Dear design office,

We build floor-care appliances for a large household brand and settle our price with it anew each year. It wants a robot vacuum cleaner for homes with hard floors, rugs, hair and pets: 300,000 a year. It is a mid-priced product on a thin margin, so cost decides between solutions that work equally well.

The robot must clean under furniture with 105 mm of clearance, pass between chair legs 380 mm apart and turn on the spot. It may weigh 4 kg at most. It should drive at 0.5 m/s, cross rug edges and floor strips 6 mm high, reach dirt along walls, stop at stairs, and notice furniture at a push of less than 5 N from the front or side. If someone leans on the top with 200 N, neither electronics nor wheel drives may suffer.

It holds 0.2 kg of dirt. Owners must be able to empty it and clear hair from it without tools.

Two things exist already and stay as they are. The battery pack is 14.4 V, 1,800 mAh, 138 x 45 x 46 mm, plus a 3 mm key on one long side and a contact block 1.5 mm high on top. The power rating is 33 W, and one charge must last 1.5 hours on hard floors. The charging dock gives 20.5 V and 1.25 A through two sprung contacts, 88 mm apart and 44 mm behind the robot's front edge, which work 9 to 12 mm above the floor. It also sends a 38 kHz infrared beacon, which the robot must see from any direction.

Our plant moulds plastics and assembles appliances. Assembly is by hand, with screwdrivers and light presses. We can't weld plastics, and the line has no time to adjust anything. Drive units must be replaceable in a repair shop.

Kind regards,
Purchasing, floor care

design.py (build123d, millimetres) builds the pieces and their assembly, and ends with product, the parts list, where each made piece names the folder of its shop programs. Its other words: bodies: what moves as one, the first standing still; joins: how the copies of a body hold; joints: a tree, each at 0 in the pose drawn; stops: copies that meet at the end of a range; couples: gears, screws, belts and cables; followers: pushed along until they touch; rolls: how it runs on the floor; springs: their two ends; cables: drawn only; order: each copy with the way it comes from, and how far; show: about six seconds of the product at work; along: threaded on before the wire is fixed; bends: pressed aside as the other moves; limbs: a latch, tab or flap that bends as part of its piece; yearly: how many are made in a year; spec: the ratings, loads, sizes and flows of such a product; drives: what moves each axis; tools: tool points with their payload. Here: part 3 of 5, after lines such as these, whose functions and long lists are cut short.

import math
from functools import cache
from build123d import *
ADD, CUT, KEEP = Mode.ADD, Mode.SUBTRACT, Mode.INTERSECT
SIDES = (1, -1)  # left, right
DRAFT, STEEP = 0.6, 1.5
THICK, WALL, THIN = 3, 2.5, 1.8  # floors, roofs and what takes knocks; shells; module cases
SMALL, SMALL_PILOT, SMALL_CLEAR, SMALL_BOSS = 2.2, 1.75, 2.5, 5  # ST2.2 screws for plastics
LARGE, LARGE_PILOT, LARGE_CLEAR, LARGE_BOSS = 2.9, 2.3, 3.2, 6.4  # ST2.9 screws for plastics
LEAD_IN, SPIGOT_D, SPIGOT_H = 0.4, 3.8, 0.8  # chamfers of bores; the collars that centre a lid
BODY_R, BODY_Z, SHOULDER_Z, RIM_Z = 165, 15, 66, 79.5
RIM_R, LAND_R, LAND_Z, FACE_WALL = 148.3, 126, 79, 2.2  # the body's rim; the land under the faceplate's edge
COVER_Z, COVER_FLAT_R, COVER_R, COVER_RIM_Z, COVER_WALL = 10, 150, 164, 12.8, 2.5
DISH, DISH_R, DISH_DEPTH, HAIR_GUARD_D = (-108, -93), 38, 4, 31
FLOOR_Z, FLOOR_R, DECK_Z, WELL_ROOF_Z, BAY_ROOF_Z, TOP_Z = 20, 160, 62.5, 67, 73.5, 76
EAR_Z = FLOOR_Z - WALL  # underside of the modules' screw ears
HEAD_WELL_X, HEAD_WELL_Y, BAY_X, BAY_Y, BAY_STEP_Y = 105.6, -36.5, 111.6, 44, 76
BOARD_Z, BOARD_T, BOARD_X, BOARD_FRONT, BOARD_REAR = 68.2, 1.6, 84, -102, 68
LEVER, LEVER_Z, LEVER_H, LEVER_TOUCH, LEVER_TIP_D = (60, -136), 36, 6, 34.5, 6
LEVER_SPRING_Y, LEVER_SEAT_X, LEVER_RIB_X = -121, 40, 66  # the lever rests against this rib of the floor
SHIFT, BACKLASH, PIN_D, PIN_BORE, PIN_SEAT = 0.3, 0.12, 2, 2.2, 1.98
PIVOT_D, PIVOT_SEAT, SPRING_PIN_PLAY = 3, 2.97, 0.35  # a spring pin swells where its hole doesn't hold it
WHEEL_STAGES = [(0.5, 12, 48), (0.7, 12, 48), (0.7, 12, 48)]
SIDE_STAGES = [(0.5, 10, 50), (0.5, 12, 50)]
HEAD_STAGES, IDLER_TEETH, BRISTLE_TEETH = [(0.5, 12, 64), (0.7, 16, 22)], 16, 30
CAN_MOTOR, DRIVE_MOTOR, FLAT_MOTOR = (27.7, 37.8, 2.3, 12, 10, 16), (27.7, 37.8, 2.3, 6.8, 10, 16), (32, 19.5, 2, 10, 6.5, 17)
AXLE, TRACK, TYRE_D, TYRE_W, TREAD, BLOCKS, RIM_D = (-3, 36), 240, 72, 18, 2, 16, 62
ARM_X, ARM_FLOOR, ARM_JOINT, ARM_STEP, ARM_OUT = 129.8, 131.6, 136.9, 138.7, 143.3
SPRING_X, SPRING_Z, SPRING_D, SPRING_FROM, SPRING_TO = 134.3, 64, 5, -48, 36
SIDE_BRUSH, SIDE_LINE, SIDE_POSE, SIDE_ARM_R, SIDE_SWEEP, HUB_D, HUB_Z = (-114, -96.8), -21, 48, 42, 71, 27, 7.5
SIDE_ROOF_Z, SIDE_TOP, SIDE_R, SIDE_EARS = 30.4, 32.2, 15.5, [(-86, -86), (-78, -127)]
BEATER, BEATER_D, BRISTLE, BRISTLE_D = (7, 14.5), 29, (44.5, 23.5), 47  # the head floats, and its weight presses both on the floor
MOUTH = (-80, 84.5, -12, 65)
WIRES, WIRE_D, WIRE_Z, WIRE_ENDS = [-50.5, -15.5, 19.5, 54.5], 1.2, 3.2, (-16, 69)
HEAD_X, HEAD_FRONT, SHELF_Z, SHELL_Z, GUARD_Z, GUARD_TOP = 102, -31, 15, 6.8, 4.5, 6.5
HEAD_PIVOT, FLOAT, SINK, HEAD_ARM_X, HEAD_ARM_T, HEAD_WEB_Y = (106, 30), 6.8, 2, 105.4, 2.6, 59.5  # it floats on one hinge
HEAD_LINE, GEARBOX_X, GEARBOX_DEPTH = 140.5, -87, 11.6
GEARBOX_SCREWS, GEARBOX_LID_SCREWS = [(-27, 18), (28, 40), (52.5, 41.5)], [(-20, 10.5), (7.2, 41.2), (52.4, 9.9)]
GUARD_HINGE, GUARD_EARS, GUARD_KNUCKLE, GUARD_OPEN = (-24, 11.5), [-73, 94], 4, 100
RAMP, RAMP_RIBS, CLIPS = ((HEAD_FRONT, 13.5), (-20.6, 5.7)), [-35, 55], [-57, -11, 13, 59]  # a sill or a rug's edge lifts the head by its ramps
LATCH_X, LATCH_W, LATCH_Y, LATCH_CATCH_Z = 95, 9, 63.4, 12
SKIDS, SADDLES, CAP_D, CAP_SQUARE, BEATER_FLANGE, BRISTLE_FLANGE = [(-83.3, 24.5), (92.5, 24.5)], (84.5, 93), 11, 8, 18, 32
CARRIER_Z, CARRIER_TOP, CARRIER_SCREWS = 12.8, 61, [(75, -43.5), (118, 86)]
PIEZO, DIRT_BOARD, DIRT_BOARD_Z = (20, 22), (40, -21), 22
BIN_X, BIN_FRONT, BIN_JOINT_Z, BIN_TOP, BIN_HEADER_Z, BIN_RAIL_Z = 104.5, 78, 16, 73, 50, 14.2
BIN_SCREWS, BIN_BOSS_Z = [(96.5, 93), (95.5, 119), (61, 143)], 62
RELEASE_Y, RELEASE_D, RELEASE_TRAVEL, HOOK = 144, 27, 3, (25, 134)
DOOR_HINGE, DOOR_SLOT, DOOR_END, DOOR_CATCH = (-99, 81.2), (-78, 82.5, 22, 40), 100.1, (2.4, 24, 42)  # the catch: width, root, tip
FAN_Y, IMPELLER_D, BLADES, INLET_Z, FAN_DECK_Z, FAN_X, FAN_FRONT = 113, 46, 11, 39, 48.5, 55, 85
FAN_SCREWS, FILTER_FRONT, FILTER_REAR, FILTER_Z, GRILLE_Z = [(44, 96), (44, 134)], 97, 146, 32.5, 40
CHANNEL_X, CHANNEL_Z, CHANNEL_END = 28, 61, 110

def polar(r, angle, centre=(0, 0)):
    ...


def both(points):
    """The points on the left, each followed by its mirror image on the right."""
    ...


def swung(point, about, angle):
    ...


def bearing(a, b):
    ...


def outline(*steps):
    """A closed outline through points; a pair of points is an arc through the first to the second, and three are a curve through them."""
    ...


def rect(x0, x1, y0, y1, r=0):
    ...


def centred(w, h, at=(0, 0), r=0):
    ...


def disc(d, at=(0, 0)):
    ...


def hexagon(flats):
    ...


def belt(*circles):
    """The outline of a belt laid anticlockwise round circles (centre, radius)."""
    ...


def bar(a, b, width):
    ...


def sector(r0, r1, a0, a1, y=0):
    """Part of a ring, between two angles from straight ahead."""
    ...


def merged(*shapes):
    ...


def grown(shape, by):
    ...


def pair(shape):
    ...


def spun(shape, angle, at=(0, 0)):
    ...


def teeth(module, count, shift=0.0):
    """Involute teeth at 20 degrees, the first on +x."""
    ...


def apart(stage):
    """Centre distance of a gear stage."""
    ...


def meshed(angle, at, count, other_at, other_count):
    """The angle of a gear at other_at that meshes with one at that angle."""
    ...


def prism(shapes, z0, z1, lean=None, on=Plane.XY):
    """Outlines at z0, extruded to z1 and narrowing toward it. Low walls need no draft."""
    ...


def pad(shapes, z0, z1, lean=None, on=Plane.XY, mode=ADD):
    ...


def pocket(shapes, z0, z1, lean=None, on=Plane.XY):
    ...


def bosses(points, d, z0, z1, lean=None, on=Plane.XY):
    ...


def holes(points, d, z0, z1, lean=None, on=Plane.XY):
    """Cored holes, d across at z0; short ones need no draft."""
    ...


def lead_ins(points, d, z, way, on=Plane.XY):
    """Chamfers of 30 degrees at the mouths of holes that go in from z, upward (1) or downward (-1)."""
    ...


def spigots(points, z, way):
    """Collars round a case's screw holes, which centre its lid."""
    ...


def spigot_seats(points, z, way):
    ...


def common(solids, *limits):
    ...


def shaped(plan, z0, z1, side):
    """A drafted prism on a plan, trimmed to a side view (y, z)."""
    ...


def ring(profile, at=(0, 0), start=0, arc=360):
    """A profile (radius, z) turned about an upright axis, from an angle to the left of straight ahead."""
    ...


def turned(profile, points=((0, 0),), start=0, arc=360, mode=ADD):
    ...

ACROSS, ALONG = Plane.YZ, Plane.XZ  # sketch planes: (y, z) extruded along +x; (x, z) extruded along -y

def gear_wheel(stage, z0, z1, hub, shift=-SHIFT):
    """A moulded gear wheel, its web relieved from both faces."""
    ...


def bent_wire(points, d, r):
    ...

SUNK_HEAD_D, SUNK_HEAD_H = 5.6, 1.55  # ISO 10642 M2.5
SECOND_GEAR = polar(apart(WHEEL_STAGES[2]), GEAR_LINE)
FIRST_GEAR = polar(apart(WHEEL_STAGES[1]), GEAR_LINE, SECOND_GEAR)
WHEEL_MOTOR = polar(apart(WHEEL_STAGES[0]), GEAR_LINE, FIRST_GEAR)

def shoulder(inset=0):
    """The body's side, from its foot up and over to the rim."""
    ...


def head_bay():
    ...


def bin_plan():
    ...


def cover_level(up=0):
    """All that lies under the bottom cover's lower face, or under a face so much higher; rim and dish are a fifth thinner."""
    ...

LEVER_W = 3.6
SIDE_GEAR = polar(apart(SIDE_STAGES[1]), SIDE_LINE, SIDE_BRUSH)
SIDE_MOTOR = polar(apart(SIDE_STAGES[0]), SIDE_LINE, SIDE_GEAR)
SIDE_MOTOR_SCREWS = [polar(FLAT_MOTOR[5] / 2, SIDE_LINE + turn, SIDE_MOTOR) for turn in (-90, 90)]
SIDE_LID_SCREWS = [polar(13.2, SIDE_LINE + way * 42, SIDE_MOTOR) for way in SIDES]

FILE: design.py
SIDE_LID_Z, SIDE_LOW, SIDE_HIGH = FLOOR_Z - THIN, (FLOOR_Z + 0.3, FLOOR_Z + 4.8), (FLOOR_Z + 5.3, SIDE_ROOF_Z - 1.3)
SIDE_PINS, SIDE_PIN_TOP = (14, 12), SIDE_TOP - 0.8  # lengths of the two gear pins
HUB_TOP, HUB_LEDGE, SIDE_SQUARE, ARM_Z, ARM_D = COVER_Z + DISH_DEPTH - 0.4, HUB_Z + 2.2, 4.8, HUB_Z + 2.8, 4.2
SNAP, SNAP_TIP = 0.22, HUB_Z + 0.4  # how far the barbs stand out from the side brush's shaft, and where it ends


def side_case(inset=0):
    return merged(bar(SIDE_BRUSH, SIDE_GEAR, 2 * (SIDE_R - inset)), disc(FLAT_MOTOR[0] + 2 - 2 * inset, SIDE_MOTOR))

def make_side_gearbox():
    with BuildPart() as case:
        pad(side_case(), FLOOR_Z, SIDE_TOP)
        pocket(side_case(THIN) - [disc(SMALL_BOSS, p) for p in SIDE_LID_SCREWS], FLOOR_Z, SIDE_ROOF_Z)
        bosses([SIDE_GEAR], 4.6, SIDE_ROOF_Z, SIDE_HIGH[1] + 0.2)
        bosses([SIDE_BRUSH], 4.2, SIDE_ROOF_Z, SIDE_LOW[1] + 0.2)
        holes([SIDE_BRUSH], PIN_SEAT, SIDE_LOW[1], SIDE_PIN_TOP, 0)
        holes([SIDE_GEAR], PIN_SEAT, SIDE_HIGH[1], SIDE_PIN_TOP)
        holes([SIDE_MOTOR], FLAT_MOTOR[4] + 0.1, SIDE_ROOF_Z, SIDE_TOP)
        holes(SIDE_MOTOR_SCREWS, 2.8, SIDE_ROOF_Z, SIDE_TOP)
        lead_ins([SIDE_BRUSH], PIN_SEAT, SIDE_LOW[1] + 0.2, 1)
        lead_ins([SIDE_GEAR], PIN_SEAT, SIDE_HIGH[1] + 0.2, 1)
        spigots(SIDE_LID_SCREWS, FLOOR_Z, -1)
        holes(SIDE_LID_SCREWS, SMALL_PILOT, FLOOR_Z - SPIGOT_H, SIDE_ROOF_Z)
    return case.part


def make_side_gearbox_lid():
    with BuildPart() as lid:
        pad(merged(side_case(), *[bar(p, SIDE_MOTOR, 6.5) for p in SIDE_EARS]), SIDE_LID_Z, FLOOR_Z)
        pad(disc(HAIR_GUARD_D - 0.2, SIDE_BRUSH) - disc(HUB_D + 0.8, SIDE_BRUSH), SIDE_LID_Z, HUB_TOP - 0.4)  # hair guard
        bosses([SIDE_BRUSH], 11, SIDE_LID_Z, HUB_TOP + 0.6)  # bearing
        holes([SIDE_BRUSH], 7.25, FLOOR_Z, HUB_TOP)
        lead_ins([SIDE_BRUSH], 7.25, FLOOR_Z, -1)
        bosses([SIDE_GEAR], 4.6, SIDE_LID_Z, SIDE_LID_Z - 1.8)
        holes([SIDE_GEAR], PIN_D + 0.06, FLOOR_Z, SIDE_PIN_TOP - SIDE_PINS[0] - 0.2)
        lead_ins([SIDE_GEAR], PIN_D, FLOOR_Z, -1)
        holes(SIDE_LID_SCREWS + SIDE_EARS, SMALL_CLEAR, SIDE_LID_Z, FLOOR_Z)
        spigot_seats(SIDE_LID_SCREWS, FLOOR_Z, -1)
    return lid.part


def make_side_gear():
    with BuildPart() as gear:
        gear_wheel(SIDE_STAGES[0], *SIDE_HIGH, 8)
        pad(teeth(*SIDE_STAGES[1][:2], SHIFT), SIDE_HIGH[0], SIDE_LOW[0] - 0.1, 0)
        holes([(0, 0)], PIN_BORE, FLOOR_Z, SIDE_ROOF_Z, 0)
    return gear.part


def make_side_output_gear():
    shoulder_z = SIDE_PIN_TOP - SIDE_PINS[1] - 0.4  # keeps the pin in its seat
    flat, ledge = SIDE_SQUARE / 2, HUB_LEDGE
    barb = outline((flat - 0.5, ledge + 0.14), (flat - 0.1, ledge + 0.14), (flat + SNAP, ledge - 0.36), (flat + SNAP, ledge - 0.55), (flat - 0.1, ledge - 1.4), (flat - 0.5, ledge - 1.4))
    with BuildPart() as gear:
        gear_wheel(SIDE_STAGES[1], *SIDE_LOW, 8.5)
        pad(disc(7), SIDE_LOW[0], HUB_TOP)  # journal
        pad(centred(SIDE_SQUARE, SIDE_SQUARE, r=0.6), HUB_TOP, SNAP_TIP)
        pad(pair(barb), -1.6, 1.6, 0, ALONG)  # sloped both ways, so that the hub snaps on and pulls off
        pocket(rect(-1, 1, -4, 4), SNAP_TIP, HUB_TOP + 0.6)  # leaves two springy prongs
        holes([(0, 0)], SMALL_PILOT, HUB_TOP, shoulder_z)  # cores the journal
        holes([(0, 0)], PIN_BORE + 0.05, SIDE_LOW[1], shoulder_z)
    return gear.part


def hub_dome(inset=0):
    r = HUB_D / 2 - inset
    return outline((0, HUB_Z + inset), (6, HUB_Z + inset), ((r - 2.2 + inset * 0.3, HUB_Z + 1.8 + inset * 0.75), (r, HUB_TOP)), (0, HUB_TOP))


@cache
def make_side_hub():
    with BuildPart() as hub:
        turned(hub_dome())
        turned(hub_dome(1.6), mode=CUT)
        pad(disc(8.6), HUB_Z + 1, HUB_TOP)
        pocket([spun(rect(8, HUB_D, -ARM_D / 2 - 0.1, ARM_D / 2 + 0.1), 120 * k) for k in range(3)], HUB_Z, HUB_TOP, 0)
        pocket(centred(SIDE_SQUARE + 0.12, SIDE_SQUARE + 0.12, r=0.6), HUB_TOP, HUB_LEDGE)
        holes([(0, 0)], 6.6, HUB_Z, HUB_LEDGE)  # the shaft's barbs spring out in here
    return hub.part


ARM_PATH = [(HUB_D / 2 + 0.5, ARM_Z), (28, ARM_Z - 1.25), (SIDE_ARM_R, 5.4)]
TUFT_SLOPE, TUFT_T = 16, 1.4  # left free, the tips would hang 3.6 mm below the floor
TUFT_KNEE = (SIDE_ARM_R + (ARM_PATH[2][1] - TUFT_T / 2) / math.tan(math.radians(TUFT_SLOPE)), TUFT_T / 2)


@cache
def make_side_tuft():
    """A bundle of nylon bristles with its root in the end of an arm, as it lies: the floor bends its last 12 mm flat."""
    along = lambda s: polar(s, -TUFT_SLOPE, ARM_PATH[2])
    with BuildPart() as tuft:
        for (r, z), w, h in ((along(-3), 1.8, TUFT_T), (along(1), 2.4, 1.6), (TUFT_KNEE, 4.4, TUFT_T), ((SIDE_SWEEP, TUFT_KNEE[1]), 6, TUFT_T)):
            with BuildSketch(Plane((r, 0, z), (0, 1, 0), (1, 0, 0))):
                RectangleRounded(w, h, 0.65)
        loft(ruled=True)
    return tuft.part


def side_inserts():
    return [make_side_hub(), *[Rot(0, 0, 120 * k) * make_side_tuft() for k in range(3)]]


def make_side_arms():
    with BuildPart() as arm:
        with BuildLine(Plane.XZ) as path:
            ThreePointArc(*ARM_PATH)
        with BuildSketch(Plane(path.line @ 0, z_dir=path.line % 0)):
            Circle(ARM_D / 2 - 0.1)
        sweep(path=path.wire())
        pad(rect(6, HUB_D / 2 + 1, -ARM_D / 2 - 0.1, ARM_D / 2 + 0.1), ARM_Z - 2.2, ARM_Z + 2.2, 0)
    with BuildPart() as arms:
        pad(disc(15), HUB_Z + 1, ARM_Z + 2.2, 0)
        with PolarLocations(0, 3):
            add(arm.part)
        holes([(0, 0)], 7, HUB_Z, HUB_TOP, 0)
        add(side_inserts(), mode=CUT)  # moulded over hub and tufts
    return arms.part


# ---- Cleaning head. Gearbox, gears and brushes are drawn in the side view (y, z), with their own z across the robot.

HEAD_GEAR = polar(apart(HEAD_STAGES[1]), HEAD_LINE, BEATER)
HEAD_MOTOR = polar(apart(HEAD_STAGES[0]), HEAD_LINE, HEAD_GEAR)
HEAD_MOTOR_SCREWS = [polar(CAN_MOTOR[5] / 2, HEAD_LINE + turn, HEAD_MOTOR) for turn in (-90, 90)]
HEAD_MODULE, BEATER_TEETH = HEAD_STAGES[1][0], HEAD_STAGES[1][2]


def third_corner(a, ra, b, rb):
    d = math.dist(a, b)
    return polar(ra, bearing(a, b) - math.degrees(math.acos((ra**2 + d**2 - rb**2) / (2 * ra * d))), a)


IDLERS = [polar(HEAD_MODULE * (BEATER_TEETH + IDLER_TEETH) / 2, bearing(BEATER, BRISTLE) + 20, BEATER)]
IDLERS.append(third_corner(IDLERS[0], HEAD_MODULE * IDLER_TEETH, BRISTLE, HEAD_MODULE * (BRISTLE_TEETH + IDLER_TEETH) / 2))
GEARBOX_FLOOR, GEARBOX_JOINT = GEARBOX_X - THIN, GEARBOX_X - GEARBOX_DEPTH
HEAD_PINS = [(HEAD_GEAR, GEARBOX_X + 0.8), *((at, GEARBOX_X + 1.9) for at in IDLERS)]  # place and inner end; the lid shuts each in
INNER_GEARS, OUTER_GEARS = (GEARBOX_FLOOR - 4.8, GEARBOX_FLOOR - 0.3), (GEARBOX_JOINT + 0.5, GEARBOX_FLOOR - 5.6)
SOCKET_D, SOCKET_X, BRUSH_SQUARE, AXLE_FLATS, AXLE_D, AXLE_X = 12.6, MOUTH[0] - 0.6, 7, 4, 3.9, (-84, 94)
BRUSH_X, END_PLAY, FLANGE_CONE, SHELL_WALL = (MOUTH[0] + 3.3, MOUTH[1] - 5.6), 0.7, 10, 2.4  # the flanges' coned backs leave room to tilt a brush out
BEATER_ROOM, BRISTLE_ROOM, HOOD_Y, HOOD_Z = BEATER_D / 2 + 1.3, BRISTLE_D / 2 + 1.5, 74.6, 41
ROOF_NORMAL = bearing(BEATER, BRISTLE) + math.degrees(math.acos((BEATER_ROOM - BRISTLE_ROOM) / math.dist(BEATER, BRISTLE)))
PIEZO_AT = (PIEZO[0], *polar(PIEZO[1], ROOF_NORMAL - 90, polar(BEATER_ROOM + SHELL_WALL, ROOF_NORMAL, BEATER)))
DIRT_BOARD_SIZE, DIRT_SCREWS = (48, 19), [(DIRT_BOARD[0] + way * 20.5, DIRT_BOARD[1]) for way in SIDES]
DIRT_PLUG_X, DIRT_MOTOR_PADS, DIRT_PIEZO_PADS = 5, [(-15.5, way * 3) for way in SIDES], [(-7 + way * 2, 7) for way in SIDES]
EAR_W, LUG_W, STOP_X, STOP_Y, SILL_TAB = 3, 2.6, 72, -29, (HEAD_WELL_Y + 1.2, 22)
SILL_Z = swung(SILL_TAB, HEAD_PIVOT, SINK)[1]  # the head hangs here when the robot is lifted, its brushes 3.5 and 2 mm below the floor
TAIL_R, GUARD_TAIL = 1.2, polar(4.5, 160, GUARD_HINGE)


def gearbox_case(inset=0):
    front = belt((HEAD_GEAR, 19.2 - inset), (HEAD_MOTOR_SCREWS[0], 6.2 - inset), (HEAD_MOTOR, 7.3 - inset), (HEAD_MOTOR_SCREWS[1], 6.2 - inset))
    return merged(front, belt((BEATER, 11 - inset), (BRISTLE, 13.8 - inset), (IDLERS[0], 9.4 - inset)))


def make_head_gearbox():
    with BuildPart() as case:
        pad(merged(gearbox_case(), *[disc(SMALL_BOSS + 1, p) for p in GEARBOX_LID_SCREWS]), GEARBOX_X, GEARBOX_JOINT)
        pad([bar(p, to, 6.4) for p, to in zip(GEARBOX_SCREWS, (HEAD_GEAR, IDLERS[1], BRISTLE))], GEARBOX_X, GEARBOX_FLOOR)
        pocket(gearbox_case(THIN), GEARBOX_JOINT, GEARBOX_FLOOR)
        bosses([BEATER, BRISTLE], SOCKET_D + 3.2, GEARBOX_X, SOCKET_X - 0.3)
        holes([BEATER, BRISTLE], SOCKET_D + 0.25, GEARBOX_FLOOR, SOCKET_X)
        for at, end in HEAD_PINS:
            bosses([at], 4.8, GEARBOX_X, end + 1.1)
            holes([at], PIN_SEAT, GEARBOX_FLOOR, end)
            lead_ins([at], PIN_SEAT, GEARBOX_FLOOR, 1)
        holes([HEAD_MOTOR], CAN_MOTOR[4] + 0.1, GEARBOX_X, GEARBOX_FLOOR)
        holes(HEAD_MOTOR_SCREWS, 2.8, GEARBOX_X, GEARBOX_FLOOR)
        holes(GEARBOX_SCREWS, SMALL_CLEAR, GEARBOX_X, GEARBOX_FLOOR)
        lead_ins([BEATER, BRISTLE], SOCKET_D + 0.25, GEARBOX_FLOOR, 1)
        spigots(GEARBOX_LID_SCREWS[::2], GEARBOX_JOINT, -1)
        holes(GEARBOX_LID_SCREWS, SMALL_PILOT, GEARBOX_JOINT - SPIGOT_H, GEARBOX_X)
    return case.part


def make_head_gearbox_lid():
    out = GEARBOX_JOINT - THIN
    with BuildPart() as lid:
        pad(merged(gearbox_case(0.1), *[disc(SMALL_BOSS + 0.8, p) for p in GEARBOX_LID_SCREWS]), GEARBOX_JOINT, out)
        pad([*[disc(4.8, p) for p in IDLERS], disc(12, BRISTLE) - disc(9, BRISTLE), disc(2.4, polar(5.2, HEAD_LINE + 180, BEATER))], GEARBOX_JOINT, INNER_GEARS[0] - 0.2)  # keep the gears in line
        bosses([HEAD_GEAR], 4.8, GEARBOX_JOINT, OUTER_GEARS[0] - 0.2)
        bosses([HEAD_GEAR], 4.8, out, out - 1.2)
        holes(IDLERS, PIN_D + 0.06, INNER_GEARS[0], GEARBOX_JOINT - 0.8, 0)
        holes([HEAD_GEAR], PIN_D + 0.06, OUTER_GEARS[0], out)
        holes([HEAD_MOTOR], CAN_MOTOR[2] + 1.5, GEARBOX_JOINT, GEARBOX_X - CAN_MOTOR[3] - 0.4)  # clears the motor's shaft
        lead_ins(IDLERS, PIN_D, INNER_GEARS[0] - 0.2, -1)
        lead_ins([HEAD_GEAR], PIN_D, OUTER_GEARS[0] - 0.2, -1)
        holes(GEARBOX_LID_SCREWS, SMALL_CLEAR, GEARBOX_JOINT, out)
        spigot_seats(GEARBOX_LID_SCREWS[::2], GEARBOX_JOINT, -1)
    return lid.part


def make_head_gear():
    with BuildPart() as gear:
        gear_wheel(HEAD_STAGES[0], *OUTER_GEARS, 13)
        pad(teeth(*HEAD_STAGES[1][:2]), OUTER_GEARS[1], INNER_GEARS[1], 0)
        holes([(0, 0)], PIN_BORE, GEARBOX_JOINT, GEARBOX_X, 0)
    return gear.part


def make_idler():
    with BuildPart() as gear:
        pad(teeth(HEAD_MODULE, IDLER_TEETH), *INNER_GEARS, 0)
        holes([(0, 0)], PIN_BORE, *INNER_GEARS)
    return gear.part


def make_socket_gear(count):
    with BuildPart() as gear:
        pad(teeth(HEAD_MODULE, count), *INNER_GEARS, 0)
        pad(disc(SOCKET_D), INNER_GEARS[1], SOCKET_X)  # journal
        pocket(centred(BRUSH_SQUARE + 0.4, BRUSH_SQUARE + 0.4, r=0.8), SOCKET_X, INNER_GEARS[0] + 2)  # takes the brush's square end
        pocket(centred(BRUSH_SQUARE + 0.4 + 2 * LEAD_IN, BRUSH_SQUARE + 0.4 + 2 * LEAD_IN, r=0.8 + LEAD_IN), SOCKET_X, SOCKET_X - 2.2 * LEAD_IN, 30)
    return gear.part


def chamber(grow=0):
    """The brushes' room in the side view, open toward the bin under a hood."""
    r0, r1 = BEATER_ROOM + grow, BRISTLE_ROOM + grow
    hood = math.degrees(math.asin((HOOD_Z + 0.5 + grow - BRISTLE[1]) / r1))
    foot = (BEATER[0] - r0 + (0.1 if grow else -0.1), SHELL_Z - (not grow))
    return outline(foot, polar(r0, 180, BEATER), (polar(r0, 150, BEATER), polar(r0, ROOF_NORMAL, BEATER)), polar(r1, ROOF_NORMAL, BRISTLE), (polar(r1, 90, BRISTLE), polar(r1, hood, BRISTLE)), (HOOD_Y + (-0.35 if grow else 1), HOOD_Z + grow), (HOOD_Y + (not grow), foot[1]))


def cradle(centre, width, round_top=True):
    """A notch in the side view, open downward."""
    (y, z), r = centre, width / 2
    top = [(y + r, z), ((y, z + r), (y - r, z))] if round_top else [(y + r, z + r), (y - r, z + r)]
    return outline((y - r - 0.25, SHELL_Z - 1), (y + r + 0.25, SHELL_Z - 1), *top)


STOP_Z = HEAD_PIVOT[1] + (DECK_Z - HEAD_PIVOT[1] - (HEAD_PIVOT[0] - STOP_Y) * math.sin(math.radians(FLOAT))) / math.cos(math.radians(FLOAT))
HEAD_ARM_Z, HEAD_ARM_TOP, CATCH_Y = HEAD_PIVOT[1] - 5, HEAD_PIVOT[1] + 6, LATCH_Y + 7.9


def head_arm():
    return rect(HEAD_ARM_X, HEAD_ARM_X + HEAD_ARM_T, HEAD_WEB_Y - 0.4, HEAD_PIVOT[0] + 4.5)


def arm_roots(front):
    """The gussets that carry the head's two arms, trimmed to a front view (x, z)."""
    plan = rect(HEAD_X - 1.5, HEAD_ARM_X + 2, HEAD_WEB_Y - 0.3, HEAD_WEB_Y + 3.3)
    return [root for at, view in zip(pair(plan), pair(front)) for root in common(prism(at, SHELL_Z, HEAD_ARM_TOP + 1), *prism(view, 0, -BODY_R, 0, ALONG))]


def make_head_shell():
    x0, x1 = MOUTH[:2]
    front, (tab_y, tab_z), (_, (toe_y, toe_z)) = BEATER[0] - BEATER_ROOM, SILL_TAB, RAMP
    ramp = outline((HEAD_FRONT, SHELF_Z), *RAMP, (toe_y + 0.8, toe_z + 0.7), (toe_y + 2.4, GUARD_TOP + 2), (toe_y + 2.6, SHELF_Z))
    tab = outline((HEAD_FRONT, SHELF_Z + 2), (HEAD_FRONT - 0.1, tab_z), (tab_y, tab_z), (tab_y, tab_z + 2), (HEAD_FRONT + 2, tab_z + 2), (HEAD_FRONT + 3.5, SHELF_Z + 2))
    with BuildPart() as shell:
        add(shaped(rect(x0 - 2.2, x1 + 2.2, -40, 80), SHELL_Z, DECK_Z, chamber(SHELL_WALL)))
        pad(rect(x0 - 2, HEAD_X, HEAD_FRONT, front - 0.5), SHELF_Z, SHELF_Z + 2)
        add(shaped(rect(-6, 6, HEAD_WELL_Y, front), SHELF_Z + 2, DECK_Z, tab))  # hangs on the carrier's sill
        pad(rect(x0 - 2.1, x0, HEAD_FRONT, front - 1), SHELF_Z, GEARBOX_SCREWS[0][1] + 2.9)
        pad(rect(STOP_X - 1.2, STOP_X + 1.2, STOP_Y - 0.3, STOP_Y + 9), SHELF_Z + 2, STOP_Z)  # stops the float against the deck

        # Box with the saddles of the brush caps, corners with the latches' catches, and the two arms
        pad(rect(x1 + 1, HEAD_X, front - 2, HEAD_WEB_Y + 2), SHELL_Z, HEAD_ARM_TOP)
        pocket([rect(a, b, front, HEAD_WEB_Y) for a, b in ((x1 + 2.2, SADDLES[1]), (SADDLES[1] + 2, HEAD_X - 2))], SHELL_Z, HEAD_ARM_TOP - 2)
        pad(rect(-HEAD_X, x0 - 1, HEAD_WEB_Y, HEAD_WEB_Y + 2.2), SHELL_Z, HEAD_ARM_TOP)
        for way, root in ((1, x1 + 1), (-1, x0 - 1)):
            pad(merged(rect(root, way * (HEAD_X + 0.3), CATCH_Y, HOOD_Y - 0.3), rect(way * (HEAD_X - 1.6), way * (HEAD_X + 0.3), HEAD_WEB_Y + 1, HOOD_Y - 0.3)), SHELL_Z, LATCH_CATCH_Z)
        add(arm_roots(outline((0, SHELL_Z), (HEAD_X + 0.5, SHELL_Z), (HEAD_ARM_X, HEAD_ARM_Z), (HEAD_ARM_X + 1, HEAD_ARM_Z), (HEAD_ARM_X + 1, HEAD_ARM_TOP), (0, HEAD_ARM_TOP))))
        pad(pair(head_arm()), HEAD_ARM_Z, HEAD_ARM_TOP)
        holes([HEAD_PIVOT], PIVOT_SEAT, -BAY_X, BAY_X, 0, ACROSS)
        add(shaped(rect(x0, x1, -40, 80), SHELL_Z, DECK_Z, chamber()), mode=CUT)
        pocket([cradle(p, SOCKET_D + 3.8) for p in (BEATER, BRISTLE)], x0 - 3, x0 + 1, 0, ACROSS)
        pocket([cradle(p, CAP_D + 0.1) for p in (BEATER, BRISTLE)], x1 - 1, x1 + 4, 0, ACROSS)
        pocket([cradle(p, CAP_SQUARE + 0.1, False) for p in (BEATER, BRISTLE)], SADDLES[1] - 1, SADDLES[1] + 3, 0, ACROSS)

        # Gearbox bosses, the guard's hinges and the dirt sensor's seats
        bosses(GEARBOX_SCREWS, SMALL_BOSS + 0.6, x0 - 1, GEARBOX_X, on=ACROSS)
        holes(GEARBOX_SCREWS, SMALL_PILOT, GEARBOX_X, x0 - 1.5, on=ACROSS)
        lugs = [x + way * (EAR_W + LUG_W + 0.4) / 2 for x in (*GUARD_EARS, GUARD_KNUCKLE) for way in SIDES]
        add(shaped([rect(x - LUG_W / 2, x + LUG_W / 2, HEAD_WELL_Y, front) for x in lugs + RAMP_RIBS], SHELF_Z, 0, ramp))
        for x in GUARD_EARS:
            holes([GUARD_HINGE], PIN_SEAT, x - 5, x + 5, 0, ACROSS)
            pocket(rect(x - EAR_W / 2 - 0.2, x + EAR_W / 2 + 0.2, HEAD_FRONT - 1, swung(GUARD_TAIL, GUARD_HINGE, -GUARD_OPEN)[0] + TAIL_R), SHELF_Z, SHELF_Z + 2)  # the notch's end stops the open guard
        holes([PIEZO_AT[:2]], 13, PIEZO_AT[2] + 6, PIEZO_AT[2] - 8, 0)
        bosses(DIRT_SCREWS, SMALL_BOSS, SHELF_Z + 2, DIRT_BOARD_Z)
        holes(DIRT_SCREWS, SMALL_PILOT, DIRT_BOARD_Z, SHELF_Z + 1)
    return shell.part


def make_piezo():
    with BuildPart() as sensor:
        pad(disc(20), 0, 0.25)
        pad(disc(14), 0.25, 0.5)
    return sensor.part


def make_dirt_board():
    with BuildPart() as board:
        pad(centred(*DIRT_BOARD_SIZE), 0, BOARD_T, 0)
        holes([(x - DIRT_BOARD[0], 0) for x, _ in DIRT_SCREWS], SMALL_CLEAR, 0, BOARD_T)
    return board.part


def make_head_carrier():
    plan = grown(head_bay(), -0.4)
    end = HEAD_PIVOT[0] + 5
    walls = (plan - grown(plan, -WALL)) & rect(-BODY_R, BODY_R, -BODY_R, end) - pair(outline((BAY_X - 3.5, end - 2.5), (BAY_X - 1.7, end + 0.5), (BAY_X - 3.5, end + 0.5)))  # with lead-ins for the bin's rails
    with BuildPart() as carrier:
        pad(merged(walls, rect(3 - HEAD_X, HEAD_X - 3, HEAD_WELL_Y + 1, HEAD_WELL_Y + 3.6)), CARRIER_Z, CARRIER_TOP)
        pocket(rect(-7.5, 7.5, HEAD_WELL_Y - 1, HEAD_FRONT), CARRIER_TOP, SILL_Z)  # the sill that ends the head's drop
        pad(pair(rect(BIN_X + 0.5, BAY_X - 1, BIN_FRONT - 2, HEAD_PIVOT[0] - 1)), CARRIER_Z, BIN_RAIL_Z)  # the bin's runners
        pad(pair(rect(BIN_X + 0.8, BAY_X - 1, BIN_FRONT - 2, BIN_FRONT)), BIN_RAIL_Z, BIN_RAIL_Z + 2.6)  # and its stops
        (x0, y0), (x1, y1) = CARRIER_SCREWS
        pad([*pair(merged(disc(8.8, (x0, y0)), rect(x0 - 1.5, x0 + 1.5, y0, HEAD_WELL_Y + 1.5))), *pair(merged(disc(8.8, (x1, y1)), rect(BAY_X - 1.5, x1, y1 - 1.5, y1 + 1.5)))], CARRIER_Z, FLOOR_Z)
        holes(both(CARRIER_SCREWS), 6, CARRIER_Z, EAR_Z)
        holes(both(CARRIER_SCREWS), LARGE_CLEAR, EAR_Z, FLOOR_Z)
        holes([HEAD_PIVOT], PIVOT_D + SPRING_PIN_PLAY, -BODY_R, BODY_R, 0, ACROSS)
        add(cover_level(COVER_WALL + 0.2), mode=CUT)  # clears the bottom cover's raised rim
    return carrier.part


SKID_SIZE, LATCH_T, WIRE_BEND, WIRE_FOLD, WIRE_TOP = (4.4, 34), 1.5, 1.5, 3.5, GUARD_TOP + WIRE_D / 2
TANG_W, TANG_TOP, BARB_Z, BARB, TANG_SLIT_X = LATCH_W - 2, GUARD_TOP + 3.6, GUARD_Z + 1.2, 0.45, 1.85
LIP_T, LIP_Z = 3.3, DOOR_SLOT[2] - 2


def wire_path(top):
    return [(0, WIRE_ENDS[0], top), (0, WIRE_ENDS[0], WIRE_Z), (0, WIRE_ENDS[1], WIRE_Z), (0, WIRE_ENDS[1], top)]


def make_brush_guard():
    x0, x1, y0, y1 = MOUTH
    frame = merged(rect(GEARBOX_X + 0.4, HEAD_X - 2, y0 - 7, HEAD_WEB_Y + 1), rect(x0 - 6.6, x1 + 3, y1 - 5, HOOD_Y), rect(-HEAD_X + 1.5, HEAD_X - 1.5, HEAD_WEB_Y + 0.5, LATCH_Y + 3)) - rect(x0, x1, y0, y1)
    nose = outline((y0 - 7, GUARD_TOP), (y0 - 7, GUARD_TOP - 0.7), (WIRE_ENDS[0] - 0.9, WIRE_Z + 0.5), (WIRE_ENDS[0] - 0.75, GUARD_TOP))
    knuckle = merged(disc(4.6, GUARD_HINGE), outline(polar(2.3, 233, GUARD_HINGE), (y0 - 7, GUARD_TOP - 0.4), (y0 - 2, GUARD_TOP - 0.4), polar(2.3, 50, GUARD_HINGE)))
    ear = merged(knuckle, belt((GUARD_HINGE, 2.3), (GUARD_TAIL, TAIL_R)))
    lip = outline((y1, GUARD_TOP), (HOOD_Y + 1, GUARD_TOP), (HOOD_Y + 1, LIP_Z - 4.5), (HOOD_Y - 2.3, LIP_Z), (y1, LIP_Z))
    tang = lambda grow: pair(centred(TANG_W + 0.1 + 2 * grow, LATCH_T + 0.1, (LATCH_X, LATCH_Y + LATCH_T / 2)))
    with BuildPart() as guard:
        pad(frame, GUARD_Z, GUARD_TOP)
        add(shaped(rect(x0 + 0.3, x1 - 0.3, HOOD_Y - LIP_T, HOOD_Y - 0.1), GUARD_TOP, LIP_Z, lip))  # presses the bin's seal; its ramp slides on to the foam as the guard shuts
        pocket(outline((y0 - 7, GUARD_Z), (y0 - 7, GUARD_TOP - 0.7), (y0 - 5.7, GUARD_Z)), -HEAD_X, HEAD_X, 0, ACROSS)  # the ramps go on over the front bar
        add(shaped([centred(3, 10, (x, WIRE_ENDS[0])) for x in WIRES], GUARD_TOP, 0, nose))  # and over the wires' ends
        for x, side_view in ((GUARD_KNUCKLE, knuckle), *((x, ear) for x in GUARD_EARS)):
            for end in (0, SHELF_Z + 1):
                add(shaped(centred(EAR_W, 24, (x, GUARD_HINGE[0])), GUARD_TOP, end, side_view))
        for x in GUARD_EARS:
            holes([GUARD_HINGE], PIN_D + SPRING_PIN_PLAY, x - EAR_W, x + EAR_W, 0, ACROSS)
        pad([centred(6, 6.4, (x, y1 + 3.3), 1) for x in CLIPS], GUARD_Z, GUARD_Z - 0.5)
        pocket([centred(3.6, 1.1, (x, y1 + 3.3 + way * 1.3)) for x in CLIPS for way in SIDES], GUARD_Z - 0.5, GUARD_TOP)  # slitted pads on the rear bar
        pocket(rect(x1 + 2, HEAD_X - 4, BRISTLE[0] - 1, BRISTLE[0] + 9), GUARD_Z, GUARD_Z + 0.8)  # recess under the bristle brush's cap
        for y, z in (BEATER, BRISTLE):
            pad(centred(2.4, 5, (SADDLES[1] + 1, y)), GUARD_TOP, z - CAP_SQUARE / 2 - 0.1)  # keeps the cap in its saddle
        pocket([bar((x, y), (x, y + way * 0.9), WIRE_D + 0.15) for x in WIRES for way, y in zip(SIDES, WIRE_ENDS)], GUARD_Z, GUARD_TOP)  # the wires' ends go through, and are folded over
        pocket([centred(3.6, 1.1, (x + math.copysign(6, 2 - x) * (1 if abs(x) > 30 else -1), y0 - 3.5 + way * 1.4)) for x in WIRES for way in SIDES], GUARD_Z, GUARD_TOP)  # slits in the front bar
        pad(pair(rect(LATCH_X - LATCH_W / 2 - 1.2, LATCH_X + LATCH_W / 2 + 0.7, LATCH_Y - 1.4, LATCH_Y + LATCH_T + 1.4)), GUARD_TOP, TANG_TOP)
        pocket(tang(0), BARB_Z, TANG_TOP, 0)
        pocket(tang(BARB + 0.1), GUARD_Z, BARB_Z)  # the latches' barbs lie in here
        pocket([centred(*SKID_SIZE, p) for p in SKIDS], GUARD_Z, GUARD_Z + 0.6)
    return guard.part


def guard_staple(path):
    """The guard's wire before it is fitted."""
    return bent_wire(path, WIRE_D, WIRE_BEND)


def make_guard_wire():
    """As it is when its ends have been folded over the guard's bars."""
    return bent_wire([(0, WIRE_ENDS[0] + WIRE_FOLD, WIRE_TOP), *wire_path(WIRE_TOP), (0, WIRE_ENDS[1] - WIRE_FOLD, WIRE_TOP)], WIRE_D, WIRE_BEND)


def make_skid():
    w, length = SKID_SIZE
    with BuildPart() as skid:
        pad(centred(w - 0.1, length - 0.1), 0, -1.2)
        pad([spun(centred(1, 9), -30, (0, 4 * k)) & centred(w - 0.8, length - 1) for k in range(-3, 4)], -1.2, -2.2)
    return skid.part


LATCH_BEND = ((LATCH_Y + CATCH_Y - 0.5) / 2, 19)


def tang_slits(low=GUARD_Z):
    """They leave a springy prong on each side of the latch's tang."""
    return prism([rect(low, TANG_TOP, way * TANG_SLIT_X - 0.45, way * TANG_SLIT_X + 0.45) for way in SIDES], LATCH_Y - 0.5, LATCH_Y + LATCH_T + 0.5, 0, ACROSS)


def make_guard_latch():
    (y, z), r = LATCH_BEND, LATCH_BEND[0] - LATCH_Y
    seat, leg, half = TANG_TOP, y + r, TANG_W / 2
    profile = outline((y - r, seat), (y - r + LATCH_T, seat), (y - r + LATCH_T, z), ((y, z + r - LATCH_T), (leg - LATCH_T, z)), (leg - LATCH_T, GUARD_Z + 1), ((leg - 0.6, GUARD_Z - 1.2), (leg + 3.2, GUARD_Z - 1.8)), (leg + 3.2, GUARD_Z - 0.3), ((leg + 0.5, GUARD_Z + 0.1), (leg, GUARD_Z + 1.3)), (leg, LATCH_CATCH_Z), (CATCH_Y + 0.7, LATCH_CATCH_Z), (CATCH_Y + 0.7, LATCH_CATCH_Z + 0.5), (leg, LATCH_CATCH_Z + 3.4), (leg, z), ((y, z + r), (y - r, z)))
    with BuildPart() as latch:
        for way in SIDES:
            pad(profile, 0, way * LATCH_W / 2, 0.55)
        edge = [(GUARD_Z, half - 0.2), (BARB_Z - 0.3, half + BARB), (BARB_Z - 0.05, half + BARB), (BARB_Z - 0.05, half), (seat + 0.3, half)]
        pad(outline(*edge, *((up, -side) for up, side in edge[::-1])), LATCH_Y, LATCH_Y + LATCH_T, 0, ACROSS)  # barbed tang, snapped into the guard
        add(tang_slits(), mode=CUT)
    return latch.part


@cache
def make_brush_axle():
    with BuildPart() as axle:
        pad(hexagon(AXLE_FLATS), AXLE_X[0], BRUSH_X[1], 0)
        pad(disc(AXLE_D), BRUSH_X[1], AXLE_X[1], 0)  # runs in the cap
    return axle.part


def coned(flange, hub, back, face):
    """The profile of a brush's flange, whose back falls away from the hub."""
    fall = math.copysign((flange - hub) / 2 * math.tan(math.radians(FLANGE_CONE)), face - back)
    return outline((0, back), (hub / 2, back), (flange / 2, back + fall), (flange / 2, face), (0, face))


def make_brush_drive(flange):
    with BuildPart() as end:
        turned(coned(flange, BRUSH_SQUARE * 2, MOUTH[0] + 0.6, BRUSH_X[0]))
        pad(centred(BRUSH_SQUARE, BRUSH_SQUARE, r=1.2), MOUTH[0] + 0.6, AXLE_X[0] - 1.5, 4)  # short and tapered, so that the brush can be tilted out
        chamfer(end.edges().group_by(Axis.Z)[0], 0.4)
        pocket(hexagon(AXLE_FLATS - 0.06), BRUSH_X[0], AXLE_X[0], 0)  # pressed on the axle, and turned by its flats
    return end.part


def make_brush_cap(flange):
    with BuildPart() as cap:
        turned(coned(flange, CAP_D, MOUTH[1] - 0.6, BRUSH_X[1] + END_PLAY))
        pocket(disc(flange - 3.4) - disc(AXLE_D + 4), BRUSH_X[1] + END_PLAY, BRUSH_X[1] + END_PLAY + 1.2)  # hair gathers here
        pad(disc(CAP_D), MOUTH[1] - 0.6, SADDLES[1] - 2.5)
        pad(centred(CAP_SQUARE, CAP_SQUARE, r=1.4), SADDLES[1] - 2.5, AXLE_X[1] + 2.5)
        holes([(0, 0)], AXLE_D + 0.4, BRUSH_X[1], AXLE_X[1] + END_PLAY + 0.2)
    return cap.part


VANES, VANE_T, VANE_SWEEP, BEATER_CORE = 6, 1.5, 14, 11


def make_beater():
    middle = sum(BRUSH_X) / 2
    star = merged(disc(BEATER_CORE), *[spun(bar((0, 0), (BEATER_D / 2 - VANE_T / 2, 0), VANE_T), 360 / VANES * k) for k in range(VANES)]).face()
    with BuildPart() as beater:
        for way in SIDES:  # the vanes sweep back from the middle
            add(Solid.extrude_linear_with_rotation(star.moved(Location((0, 0, middle), -VANE_SWEEP / 2)), (0, 0, middle), (0, 0, way * (BRUSH_X[1] - middle)), way * VANE_SWEEP))
        for x in WIRES:
            pocket(disc(BEATER_D + 2) - disc(2 * (BEATER[1] - WIRE_Z) - 2.6), x - 1.5, x + 1.5, 0)
        pocket(hexagon(AXLE_FLATS), *BRUSH_X, 0)
    return beater.part


CORE_FLAT, FIN_R, BRISTLE_T = 4.4, 11, 2.2


def make_bristle_core():
    fin = outline((0, -1), (FIN_R, -0.75), (FIN_R, 0.75), (0, 1))
    with BuildPart() as core:
        pad(merged(spun(centred(2 * CORE_FLAT, 2 * CORE_FLAT), 45), *[spun(fin, 90 * k) for k in range(4)]), *BRUSH_X, 0)
        webs = prism([sector(CORE_FLAT, FIN_R - 0.5, a - 29, a + 29) for a in (0, 180)], *BRUSH_X, 0)
        for way in SIDES:  # webs in the middle of two fins
            add(common(prism(centred(2 * FIN_R + 2, THIN, (0, sum(BRUSH_X) / 2)), 0, way * FIN_R, on=ACROSS), Compound(webs)))
        pocket(hexagon(AXLE_FLATS), *BRUSH_X, 0)
    return core.part

def make_bristle_row():
    """A row of nylon tufts on its backing, standing out along +x, with gaps where the guard's wires pass."""
    pitch, root = (WIRES[1] - WIRES[0]) / 4, CORE_FLAT + 1.6
    tufts = [z for k in range(-3, 15) if BRUSH_X[0] + 2 < (z := WIRES[0] + pitch * (k + 0.5)) < BRUSH_X[1] - 2]
    hairs = [outline((root - 0.5, z + 0.8 * k - 0.4), (BRISTLE_D / 2, z + 2.5 * k - 0.55), (BRISTLE_D / 2, z + 2.5 * k + 0.55), (root - 0.5, z + 0.8 * k + 0.38)) for z in tufts for k in (-1, 0, 1)]
    with BuildPart() as row:
        pad(merged(rect(CORE_FLAT, root, BRUSH_X[0] + 0.5, BRUSH_X[1] - 0.5), *hairs), -BRISTLE_T / 2, BRISTLE_T / 2, 0, ALONG)
    return row.part


# ---- Bin

FAN_TOP, FAN_FLOOR_Z, BIN_WALL, RIB_X = FAN_DECK_Z + 2, INLET_Z + 1.6, 2, 50.5
BIN_PLATE, BIN_PLATE_SCREW = (8, 30, 0.4), (CHANNEL_X, CHANNEL_END - 3.5)
FAN_MOTOR_SCREWS = both([(FLAT_MOTOR[5] / 2, FAN_Y)])
GRILLE = [(way * 19.5, GRILLE_Z + 3.4 * k) for way in SIDES for k in range(7)]
RELEASE_TOP, RELEASE_STEM_Z, WING_Z = RIM_Z, 60, BIN_TOP - BIN_WALL - 2


def bin_skin(inset=0):
    step = RIM_R + inset
    return ring(outline((0, BODY_Z), *shoulder(inset), (step + 0.1, RIM_Z - inset), (step, BIN_TOP - inset), (0, BIN_TOP - inset)))


def fan_plan(inset=0):
    return rect(-FAN_X + inset, FAN_X - inset, FAN_FRONT + inset, BODY_R)


def door_opening():
    """It leaves a jamb on the left, which the door's catch clicks behind."""
    jamb = rect(BIN_X - WALL - 1.2, BIN_X, BIN_FRONT - 2, DOOR_HINGE[1] - 1.1)
    return rect(-BIN_X + WALL, BIN_X - WALL, BIN_FRONT - 1, BIN_FRONT + 4) - jamb


def make_bin_top():
    roof, plan = BIN_TOP - BIN_WALL, bin_plan()
    channels = lambda grow: pair(rect(CHANNEL_X - 5 - grow, CHANNEL_X + 5 + grow, BIN_FRONT + (1 if grow else -1), CHANNEL_END + 1 + grow))
    with BuildPart() as top:
        add(common(prism(plan, BIN_JOINT_Z, RIM_Z + 1), bin_skin()))
        add(common(prism(grown(plan, -WALL), BIN_JOINT_Z, RIM_Z + 1), bin_skin(BIN_WALL)), mode=CUT)
        pocket(door_opening(), BIN_JOINT_Z, BIN_HEADER_Z)
        hanging = prism(fan_plan() - rect(-FAN_X + THIN, FAN_X - THIN, FAN_FRONT + THIN, BODY_R + 1), RIM_Z, FAN_TOP)  # walls of the motor's room
        hanging += prism([disc(SMALL_BOSS + 0.3, p) for p in both(BIN_SCREWS)], RIM_Z, BIN_BOSS_Z)
        hanging += prism([disc(SMALL_BOSS + 0.3, p) for p in both(FAN_SCREWS)], roof + 1, FAN_TOP)
        hanging += prism(disc(5.6, DOOR_HINGE), roof + 1, BIN_HEADER_Z)
        for solid in common(hanging, bin_skin(BIN_WALL / 2)):
            add(solid)
        pad(channels(THIN), roof, CHANNEL_Z - BIN_WALL)
        pocket(channels(0), BIN_TOP, CHANNEL_Z)  # the chassis's contacts slide in here
        bosses(both([BIN_PLATE_SCREW]), SMALL_BOSS, CHANNEL_Z - BIN_WALL, CHANNEL_Z - 7.8)
        holes(both([BIN_PLATE_SCREW]), SMALL_PILOT, CHANNEL_Z, CHANNEL_Z - 6.8)
        holes(both([(CHANNEL_X, BIN_PLATE_SCREW[1] - 6)]), 3, CHANNEL_Z, CHANNEL_Z - BIN_WALL)
        bosses([(0, RELEASE_Y)], RELEASE_D + 6, roof, RIM_Z)
        holes([(0, RELEASE_Y)], RELEASE_D + 0.6, roof, RIM_Z)
        pocket(pair(centred(5.6, 6.6, HOOK)), roof, BIN_TOP)
        holes([(0, FAN_Y)], FLAT_MOTOR[0] - 2, roof, roof + 0.6)  # room over the motor's terminals
        holes(both(BIN_SCREWS), SMALL_PILOT, BIN_BOSS_Z, roof)
        holes(both(FAN_SCREWS), SMALL_PILOT, FAN_TOP, FAN_TOP + 7)
        holes([DOOR_HINGE], 3, BIN_HEADER_Z, BIN_HEADER_Z + 8)
        pocket([centred(37, 1.7, p) for p in GRILLE], -FILTER_REAR - 8, -BODY_R - 1, 0, ALONG)  # exhaust grille
    return top.part


def make_bin_base():
    floor = lambda up: ring(outline((0, COVER_Z + up), (COVER_FLAT_R, COVER_Z + up), (BODY_R - up, COVER_RIM_Z + up * 0.8), (BODY_R - up, BIN_JOINT_Z), (0, BIN_JOINT_Z)))
    plan, ridge = bin_plan(), ((-88, BIN_FRONT + 9.5), (88, BIN_FRONT + 9.5))
    with BuildPart() as base:
        add(common(prism(plan, BIN_JOINT_Z, COVER_Z - 1), floor(0)))
        add(common(prism(grown(plan, -WALL), BIN_JOINT_Z, COVER_Z - 1), floor(BIN_WALL)), mode=CUT)
        pocket(rect(-BIN_X + WALL, BIN_X - WALL, BIN_FRONT - 1, BIN_FRONT + 4), BIN_JOINT_Z, BIN_RAIL_Z)  # sill under the door
        edge, end = BAY_X - 3.5, HEAD_PIVOT[0] + 2
        pad(pair(outline((BIN_X - 1, BIN_FRONT), (edge - 1.5, BIN_FRONT), (edge, BIN_FRONT + 4), (edge, end), (BIN_X - 1, end))), BIN_RAIL_Z, BIN_JOINT_Z)  # rails, with a lead-in and 0.6 mm clear on each side
        pad(bar(*ridge, 11), COVER_Z, COVER_Z - 3, 20)  # skid ridge
        pocket(bar(*ridge, 8), COVER_Z + BIN_WALL, COVER_Z - 1.2, 20)
        add(common(prism([disc(8.6, p) for p in both(BIN_SCREWS)], COVER_Z, BIN_BOSS_Z), floor(1).fuse(*prism(disc(2 * BODY_R), BIN_JOINT_Z, BIN_TOP, 0))))
        holes(both(BIN_SCREWS), 5.6, COVER_Z, BIN_BOSS_Z - THIN)
        holes(both(BIN_SCREWS), SMALL_CLEAR, BIN_BOSS_Z - THIN, BIN_BOSS_Z)
        bosses([DOOR_HINGE], 6, COVER_Z + BIN_WALL, BIN_RAIL_Z)
        holes([DOOR_HINGE], 3, BIN_RAIL_Z, COVER_Z + 1.2)
        pad(rect(BIN_X - 8, BIN_X - 3.2, DOOR_HINGE[1] + 1, DOOR_HINGE[1] + 3), COVER_Z + BIN_WALL, BIN_JOINT_Z + 6)  # the door shuts on this
        low, rest, back = COVER_Z - 1.4, FILTER_Z - 0.1, DOOR_HINGE[1] + 1
        side = outline((back + 1.2, low), (back + 9.8, low), (back + 9.8, COVER_Z + 1), (back + 25, COVER_Z + 1), (back + 25, rest), (back + 15, rest), (back + 3, DOOR_SLOT[2] - 2), (back - 1, DOOR_SLOT[2] - 2), (back - 1, COVER_Z + 1.4))
        add(shaped(pair(rect(RIB_X - 1, RIB_X + 1, back, back + 24)), low, FILTER_Z, side))  # back the door against its seal, and carry the filter
        pad(pair(rect(RIB_X - 1, RIB_X + 1, FILTER_REAR - 16, FILTER_REAR - 7)), COVER_Z + BIN_WALL, rest)
        pad(merged(rect(-0.8, 0.8, FAN_Y - 8, FILTER_REAR), rect(-45, 45, FILTER_REAR - 0.8, FILTER_REAR + 0.8)), COVER_Z + BIN_WALL - 0.5, BIN_RAIL_Z)  # ribs in the floor
    return base.part


DOOR_Z = (BIN_RAIL_Z + 0.2, BIN_HEADER_Z - 0.2)


def make_bin_door():
    (x, y), (w, root, tip) = DOOR_HINGE, DOOR_CATCH
    slit = rect(DOOR_END - w - 1.5, BIN_X, root, tip + 1) - rect(DOOR_END - w, BIN_X + 1, root - 1, tip)
    with BuildPart() as door:
        pad(rect(x, DOOR_END, *DOOR_Z) - seal_outline(0) - slit, -y - 1, -y + 1, 0, ALONG)
        pad(outline((DOOR_END, y - 1), (DOOR_END + 1.2, y), (DOOR_END, y + 1)), tip - 3, tip, 0)  # the catch's nib holds 5 N
        bosses([DOOR_HINGE], 4.2, *DOOR_Z, 0)
        bosses([DOOR_HINGE], 2.7, DOOR_Z[0] - 2.8, DOOR_Z[1] + 3, 0)
        pad(rect(DOOR_END - 8, DOOR_END - 6, root, tip), -y + 1, -y + 3.6, 0, ALONG)  # finger tab
    return door.part


SEAL_T, SEAL_W = 8, 7  # the head squeezes it by 26 to 28%


def seal_outline(grow):
    x0, x1, z0, z1 = DOOR_SLOT
    return rect(x0 - grow, x1 + grow, z0 - grow, z1 + grow, 3 + grow)


def make_bin_seal():
    with BuildPart() as seal:
        pad(seal_outline(SEAL_W) - seal_outline(0), 0, SEAL_T, 0)
    return seal.part


def make_release_button():
    r, (x, y), roof = RELEASE_D / 2, HOOK, BIN_TOP - BIN_WALL
    hook = outline((y - 3, WING_Z), (y + 3, WING_Z), (y + 2.93, BAY_ROOF_Z + 1.9), (y + 1.2, BAY_ROOF_Z + 1.9), (y - 2.95, BIN_TOP - 0.4))
    with BuildPart() as button:
        turned(outline((r - THIN, WING_Z), (r, WING_Z), (r - 0.11, RELEASE_TOP - 0.5), (r - 0.6, RELEASE_TOP), ((r / 2, RELEASE_TOP - 0.6), (2, RELEASE_TOP - 0.8)), (0, RELEASE_TOP - 0.8), (0, RELEASE_STEM_Z), (1.7, RELEASE_STEM_Z), (1.9, RELEASE_TOP - 2.6), (r - THIN - 0.1, RELEASE_TOP - 2.6)), [(0, RELEASE_Y)])
        pad(pair(outline((r - 3.5, RELEASE_Y - 7.5), (x - 3, y - 3.5), (x + 3, y - 3.5), (x + 3, y + 4), (r - 1, RELEASE_Y + 2)) - disc(RELEASE_D - 2, (0, RELEASE_Y))), WING_Z, roof)
        add(shaped(pair(centred(3.8, 8, HOOK)), WING_Z, RIM_Z, hook))
    return button.part


SCROLL, INLET_D = [(75, 1.3), (-10, 2.1), (-90, 3.2), (-135, 5.2), (-180, 8.5)], 24  # angle, and gap round the impeller


def scroll():
    """It widens clockwise from its tongue, the way the fan turns, and opens toward the grille."""
    tongue, *wall = (polar(IMPELLER_D / 2 + gap, angle, (0, FAN_Y)) for angle, gap in SCROLL)
    return outline(tongue, wall[:2], wall[2:], (-39, FAN_Y + 36), (-39, BODY_R + 2), (39, BODY_R + 2), (39, FAN_Y + 40))


def fan_floor():
    return fan_plan() & disc(2 * (BODY_R - BIN_WALL - 0.55))


def filter_outline(inset):
    return rect(-FAN_X + inset, FAN_X - inset, FILTER_FRONT - THIN + inset, FILTER_REAR - inset, 5 - inset)


def outlet_step(grow):
    """Behind the filter the scroll's floor steps down to the grille's lowest slit."""
    return (grown(scroll(), grow) if grow else scroll()) & rect(-BIN_X, BIN_X, FILTER_REAR + 1 - grow, BODY_R + 5)


def make_fan_housing():
    low, side_wall = GRILLE_Z - 2, grown(fan_floor(), -0.05) - rect(THIN - FAN_X, FAN_X - THIN, FAN_FRONT + THIN, BODY_R)
    with BuildPart() as housing:
        pad(fan_floor(), INLET_Z, FAN_FLOOR_Z)
        pad(outlet_step(1.6) & grown(fan_floor(), -0.05), INLET_Z, low - 1.6)
        pocket(outlet_step(0), FAN_FLOOR_Z, low)
        pad(filter_outline(0.1) - filter_outline(THIN) - rect(-BIN_X, BIN_X, 0, FILTER_FRONT + 4), INLET_Z, FILTER_Z + 1)  # the filter slides in from the front
        pad(pair(rect(RIB_X - 1, RIB_X + 1, DOOR_HINGE[1] + 1, FAN_FRONT + 1)), INLET_Z, FAN_DECK_Z - 1)  # back the door
        pad([(grown(scroll(), 1.7) - scroll()) & grown(fan_floor(), -0.1), side_wall], FAN_FLOOR_Z, FAN_DECK_Z)  # the outer wall keeps dirt from round the scroll
        bosses(both(FAN_SCREWS), 8.4, FAN_FLOOR_Z, FAN_DECK_Z)
        holes(both(FAN_SCREWS), 5, INLET_Z, FAN_DECK_Z - 2)
        holes(both(FAN_SCREWS), SMALL_CLEAR, FAN_DECK_Z - 2, FAN_DECK_Z)
        holes([(0, FAN_Y)], INLET_D, INLET_Z, FAN_FLOOR_Z)
    return housing.part


def make_motor_plate():
    with BuildPart() as plate:
        pad(grown(fan_floor(), -0.15) - pair(rect(7, 36, FAN_Y + 39, BODY_R)), FAN_DECK_Z, FAN_TOP)  # the notches let the air up to the grille
        bosses([(0, RELEASE_Y)], 3.8, FAN_TOP, RELEASE_STEM_Z - RELEASE_TRAVEL)  # seats the spring and stops the button
        holes([(0, FAN_Y)], FLAT_MOTOR[4] + 0.1, FAN_DECK_Z, FAN_TOP)
        holes(FAN_MOTOR_SCREWS, 2.7, FAN_DECK_Z, FAN_TOP)
        holes(FAN_MOTOR_SCREWS, SUNK_HEAD_D, FAN_DECK_Z, FAN_DECK_Z + SUNK_HEAD_H, 45)  # countersunk, to clear the impeller
        holes(both(FAN_SCREWS), SMALL_CLEAR, FAN_DECK_Z, FAN_TOP)
    return plate.part


def make_impeller():
    r, back = IMPELLER_D / 2, FAN_DECK_Z - 2.2
    blade = SlotArc(Edge.make_three_point_arc(polar(11.5, -3), polar(16.5, 19), polar(r - 1.2, 35)), 1.6)
    with BuildPart() as impeller:
        pad(disc(IMPELLER_D), back, back + 1.5)
        pad([spun(blade, 360 / BLADES * k) for k in range(BLADES)], back, FAN_FLOOR_Z + 0.7, 1)
        pad(disc(6), back, FAN_TOP - FLAT_MOTOR[3] - 1.4, STEEP)
        holes([(0, 0)], FLAT_MOTOR[2], back + 1.5, FAN_TOP - FLAT_MOTOR[3], 0)  # blind: the shaft's end sets its height
        lead_ins([(0, 0)], FLAT_MOTOR[2], back + 1.5, -1)
    return impeller.part


FILTER_WINDOW, FILTER_BARS, FELT_T, FELT_INSET, GRIP_Y = (-46, 46, 101, 140), 6, 1.8, 3, DOOR_HINGE[1] + 1.1


def apron(up):
    """The edge of the filter's apron, which turns what comes in at the top of the door's slot down under the filter."""
    return (FILTER_FRONT + 0.5, FILTER_Z + up), (FAN_FRONT - 0.4, INLET_Z - 1.5 + up * 0.78)


def make_filter_frame():
    x0, x1, y0, y1 = FILTER_WINDOW
    pitch = (x1 - x0) / (FILTER_BARS + 1)
    with BuildPart() as frame:
        for end in (FILTER_Z, INLET_Z - 0.1):  # suction draws the rim against the fan's housing
            pad(filter_outline(THIN + 0.2), FILTER_Z + THIN, end)
        pocket(filter_outline(THIN + 2.2), INLET_Z, FILTER_Z + THIN)
        pocket([rect(x0 + pitch * k + 0.8, x0 + pitch * (k + 1) - 0.8, y0, y1, 1.5) for k in range(FILTER_BARS + 1)], FILTER_Z, FILTER_Z + THIN)
        pocket(filter_outline(FELT_INSET), FILTER_Z + THIN, FILTER_Z + THIN + FELT_T)  # moulded over the felt's edge
        pad(outline(*apron(0), *apron(THIN)[::-1]), 6 - FAN_X, FAN_X - 6, 0, ACROSS)
        pad(rect(-6, 6, GRIP_Y, FAN_FRONT), INLET_Z - 1.5, INLET_Z - 0.1)
        pad(rect(-6, 6, GRIP_Y, GRIP_Y + 1.8), INLET_Z - 0.1, FAN_DECK_Z - 2)  # finger grip; the shut door keeps it in
    return frame.part


def make_filter_felt():
    with BuildPart() as felt:
        pad(filter_outline(FELT_INSET), 0, FELT_T)
    return felt.part


def make_bin_plate():
    w, length, t = BIN_PLATE
    with BuildPart() as plate:
        pad(rect(-w / 2, w / 2, 3.5 - length, 3.5, 1), 0, t)
        holes([(0, 0)], SMALL_CLEAR, 0, t)
    return plate.part


# ---- Places

FLIP = Rot(180, 0, 0)
SIDE_VIEW, ON_AXLE = ACROSS.location, ACROSS.location * Pos(*AXLE)
OUTPUT_ANGLE = 0
SECOND_ANGLE = meshed(OUTPUT_ANGLE, (0, 0), WHEEL_STAGES[2][2], SECOND_GEAR, WHEEL_STAGES[2][1])
FIRST_ANGLE = meshed(SECOND_ANGLE, SECOND_GEAR, WHEEL_STAGES[1][2], FIRST_GEAR, WHEEL_STAGES[1][1])
PINION_ANGLE = meshed(FIRST_ANGLE, FIRST_GEAR, WHEEL_STAGES[0][2], WHEEL_MOTOR, WHEEL_STAGES[0][1])
SIDE_ANGLE = meshed(SIDE_POSE, SIDE_BRUSH, SIDE_STAGES[1][2], SIDE_GEAR, SIDE_STAGES[1][1])
SIDE_PINION_ANGLE = meshed(SIDE_ANGLE, SIDE_GEAR, SIDE_STAGES[0][2], SIDE_MOTOR, SIDE_STAGES[0][1])
HEAD_ANGLE = meshed(0, BEATER, BEATER_TEETH, HEAD_GEAR, HEAD_STAGES[1][1])
HEAD_PINION_ANGLE = meshed(HEAD_ANGLE, HEAD_GEAR, HEAD_STAGES[0][2], HEAD_MOTOR, HEAD_STAGES[0][1])
IDLER_ANGLES = [meshed(0, BEATER, BEATER_TEETH, IDLERS[0], IDLER_TEETH)]
IDLER_ANGLES.append(meshed(IDLER_ANGLES[0], IDLERS[0], IDLER_TEETH, IDLERS[1], IDLER_TEETH))
BRISTLE_ANGLE = meshed(IDLER_ANGLES[1], IDLERS[1], IDLER_TEETH, BRISTLE, BRISTLE_TEETH)
BOARD_TOP, ENCODER_X, MAGNET_X = BOARD_Z + BOARD_T, ARM_X - DRIVE_MOTOR[1] - 2.7, ARM_X - DRIVE_MOTOR[1] - 5.3
DIRT_PLUG = (DIRT_BOARD[0] + DIRT_PLUG_X, DIRT_BOARD[1])
# Coil springs: outside diameter, wire, fitted length, free length, coils
WHEEL_SPRING = (SPRING_D, 0.7, SPRING_TO - SPRING_FROM, 52, 62)
LEVER_SPRING = (4.5, 0.45, LEVER[0] - LEVER_W / 2 - LEVER_SEAT_X, 22.5, 10)
RELEASE_SPRING = (6, 0.5, RELEASE_TOP - 2.6 - FAN_TOP, 33, 12)
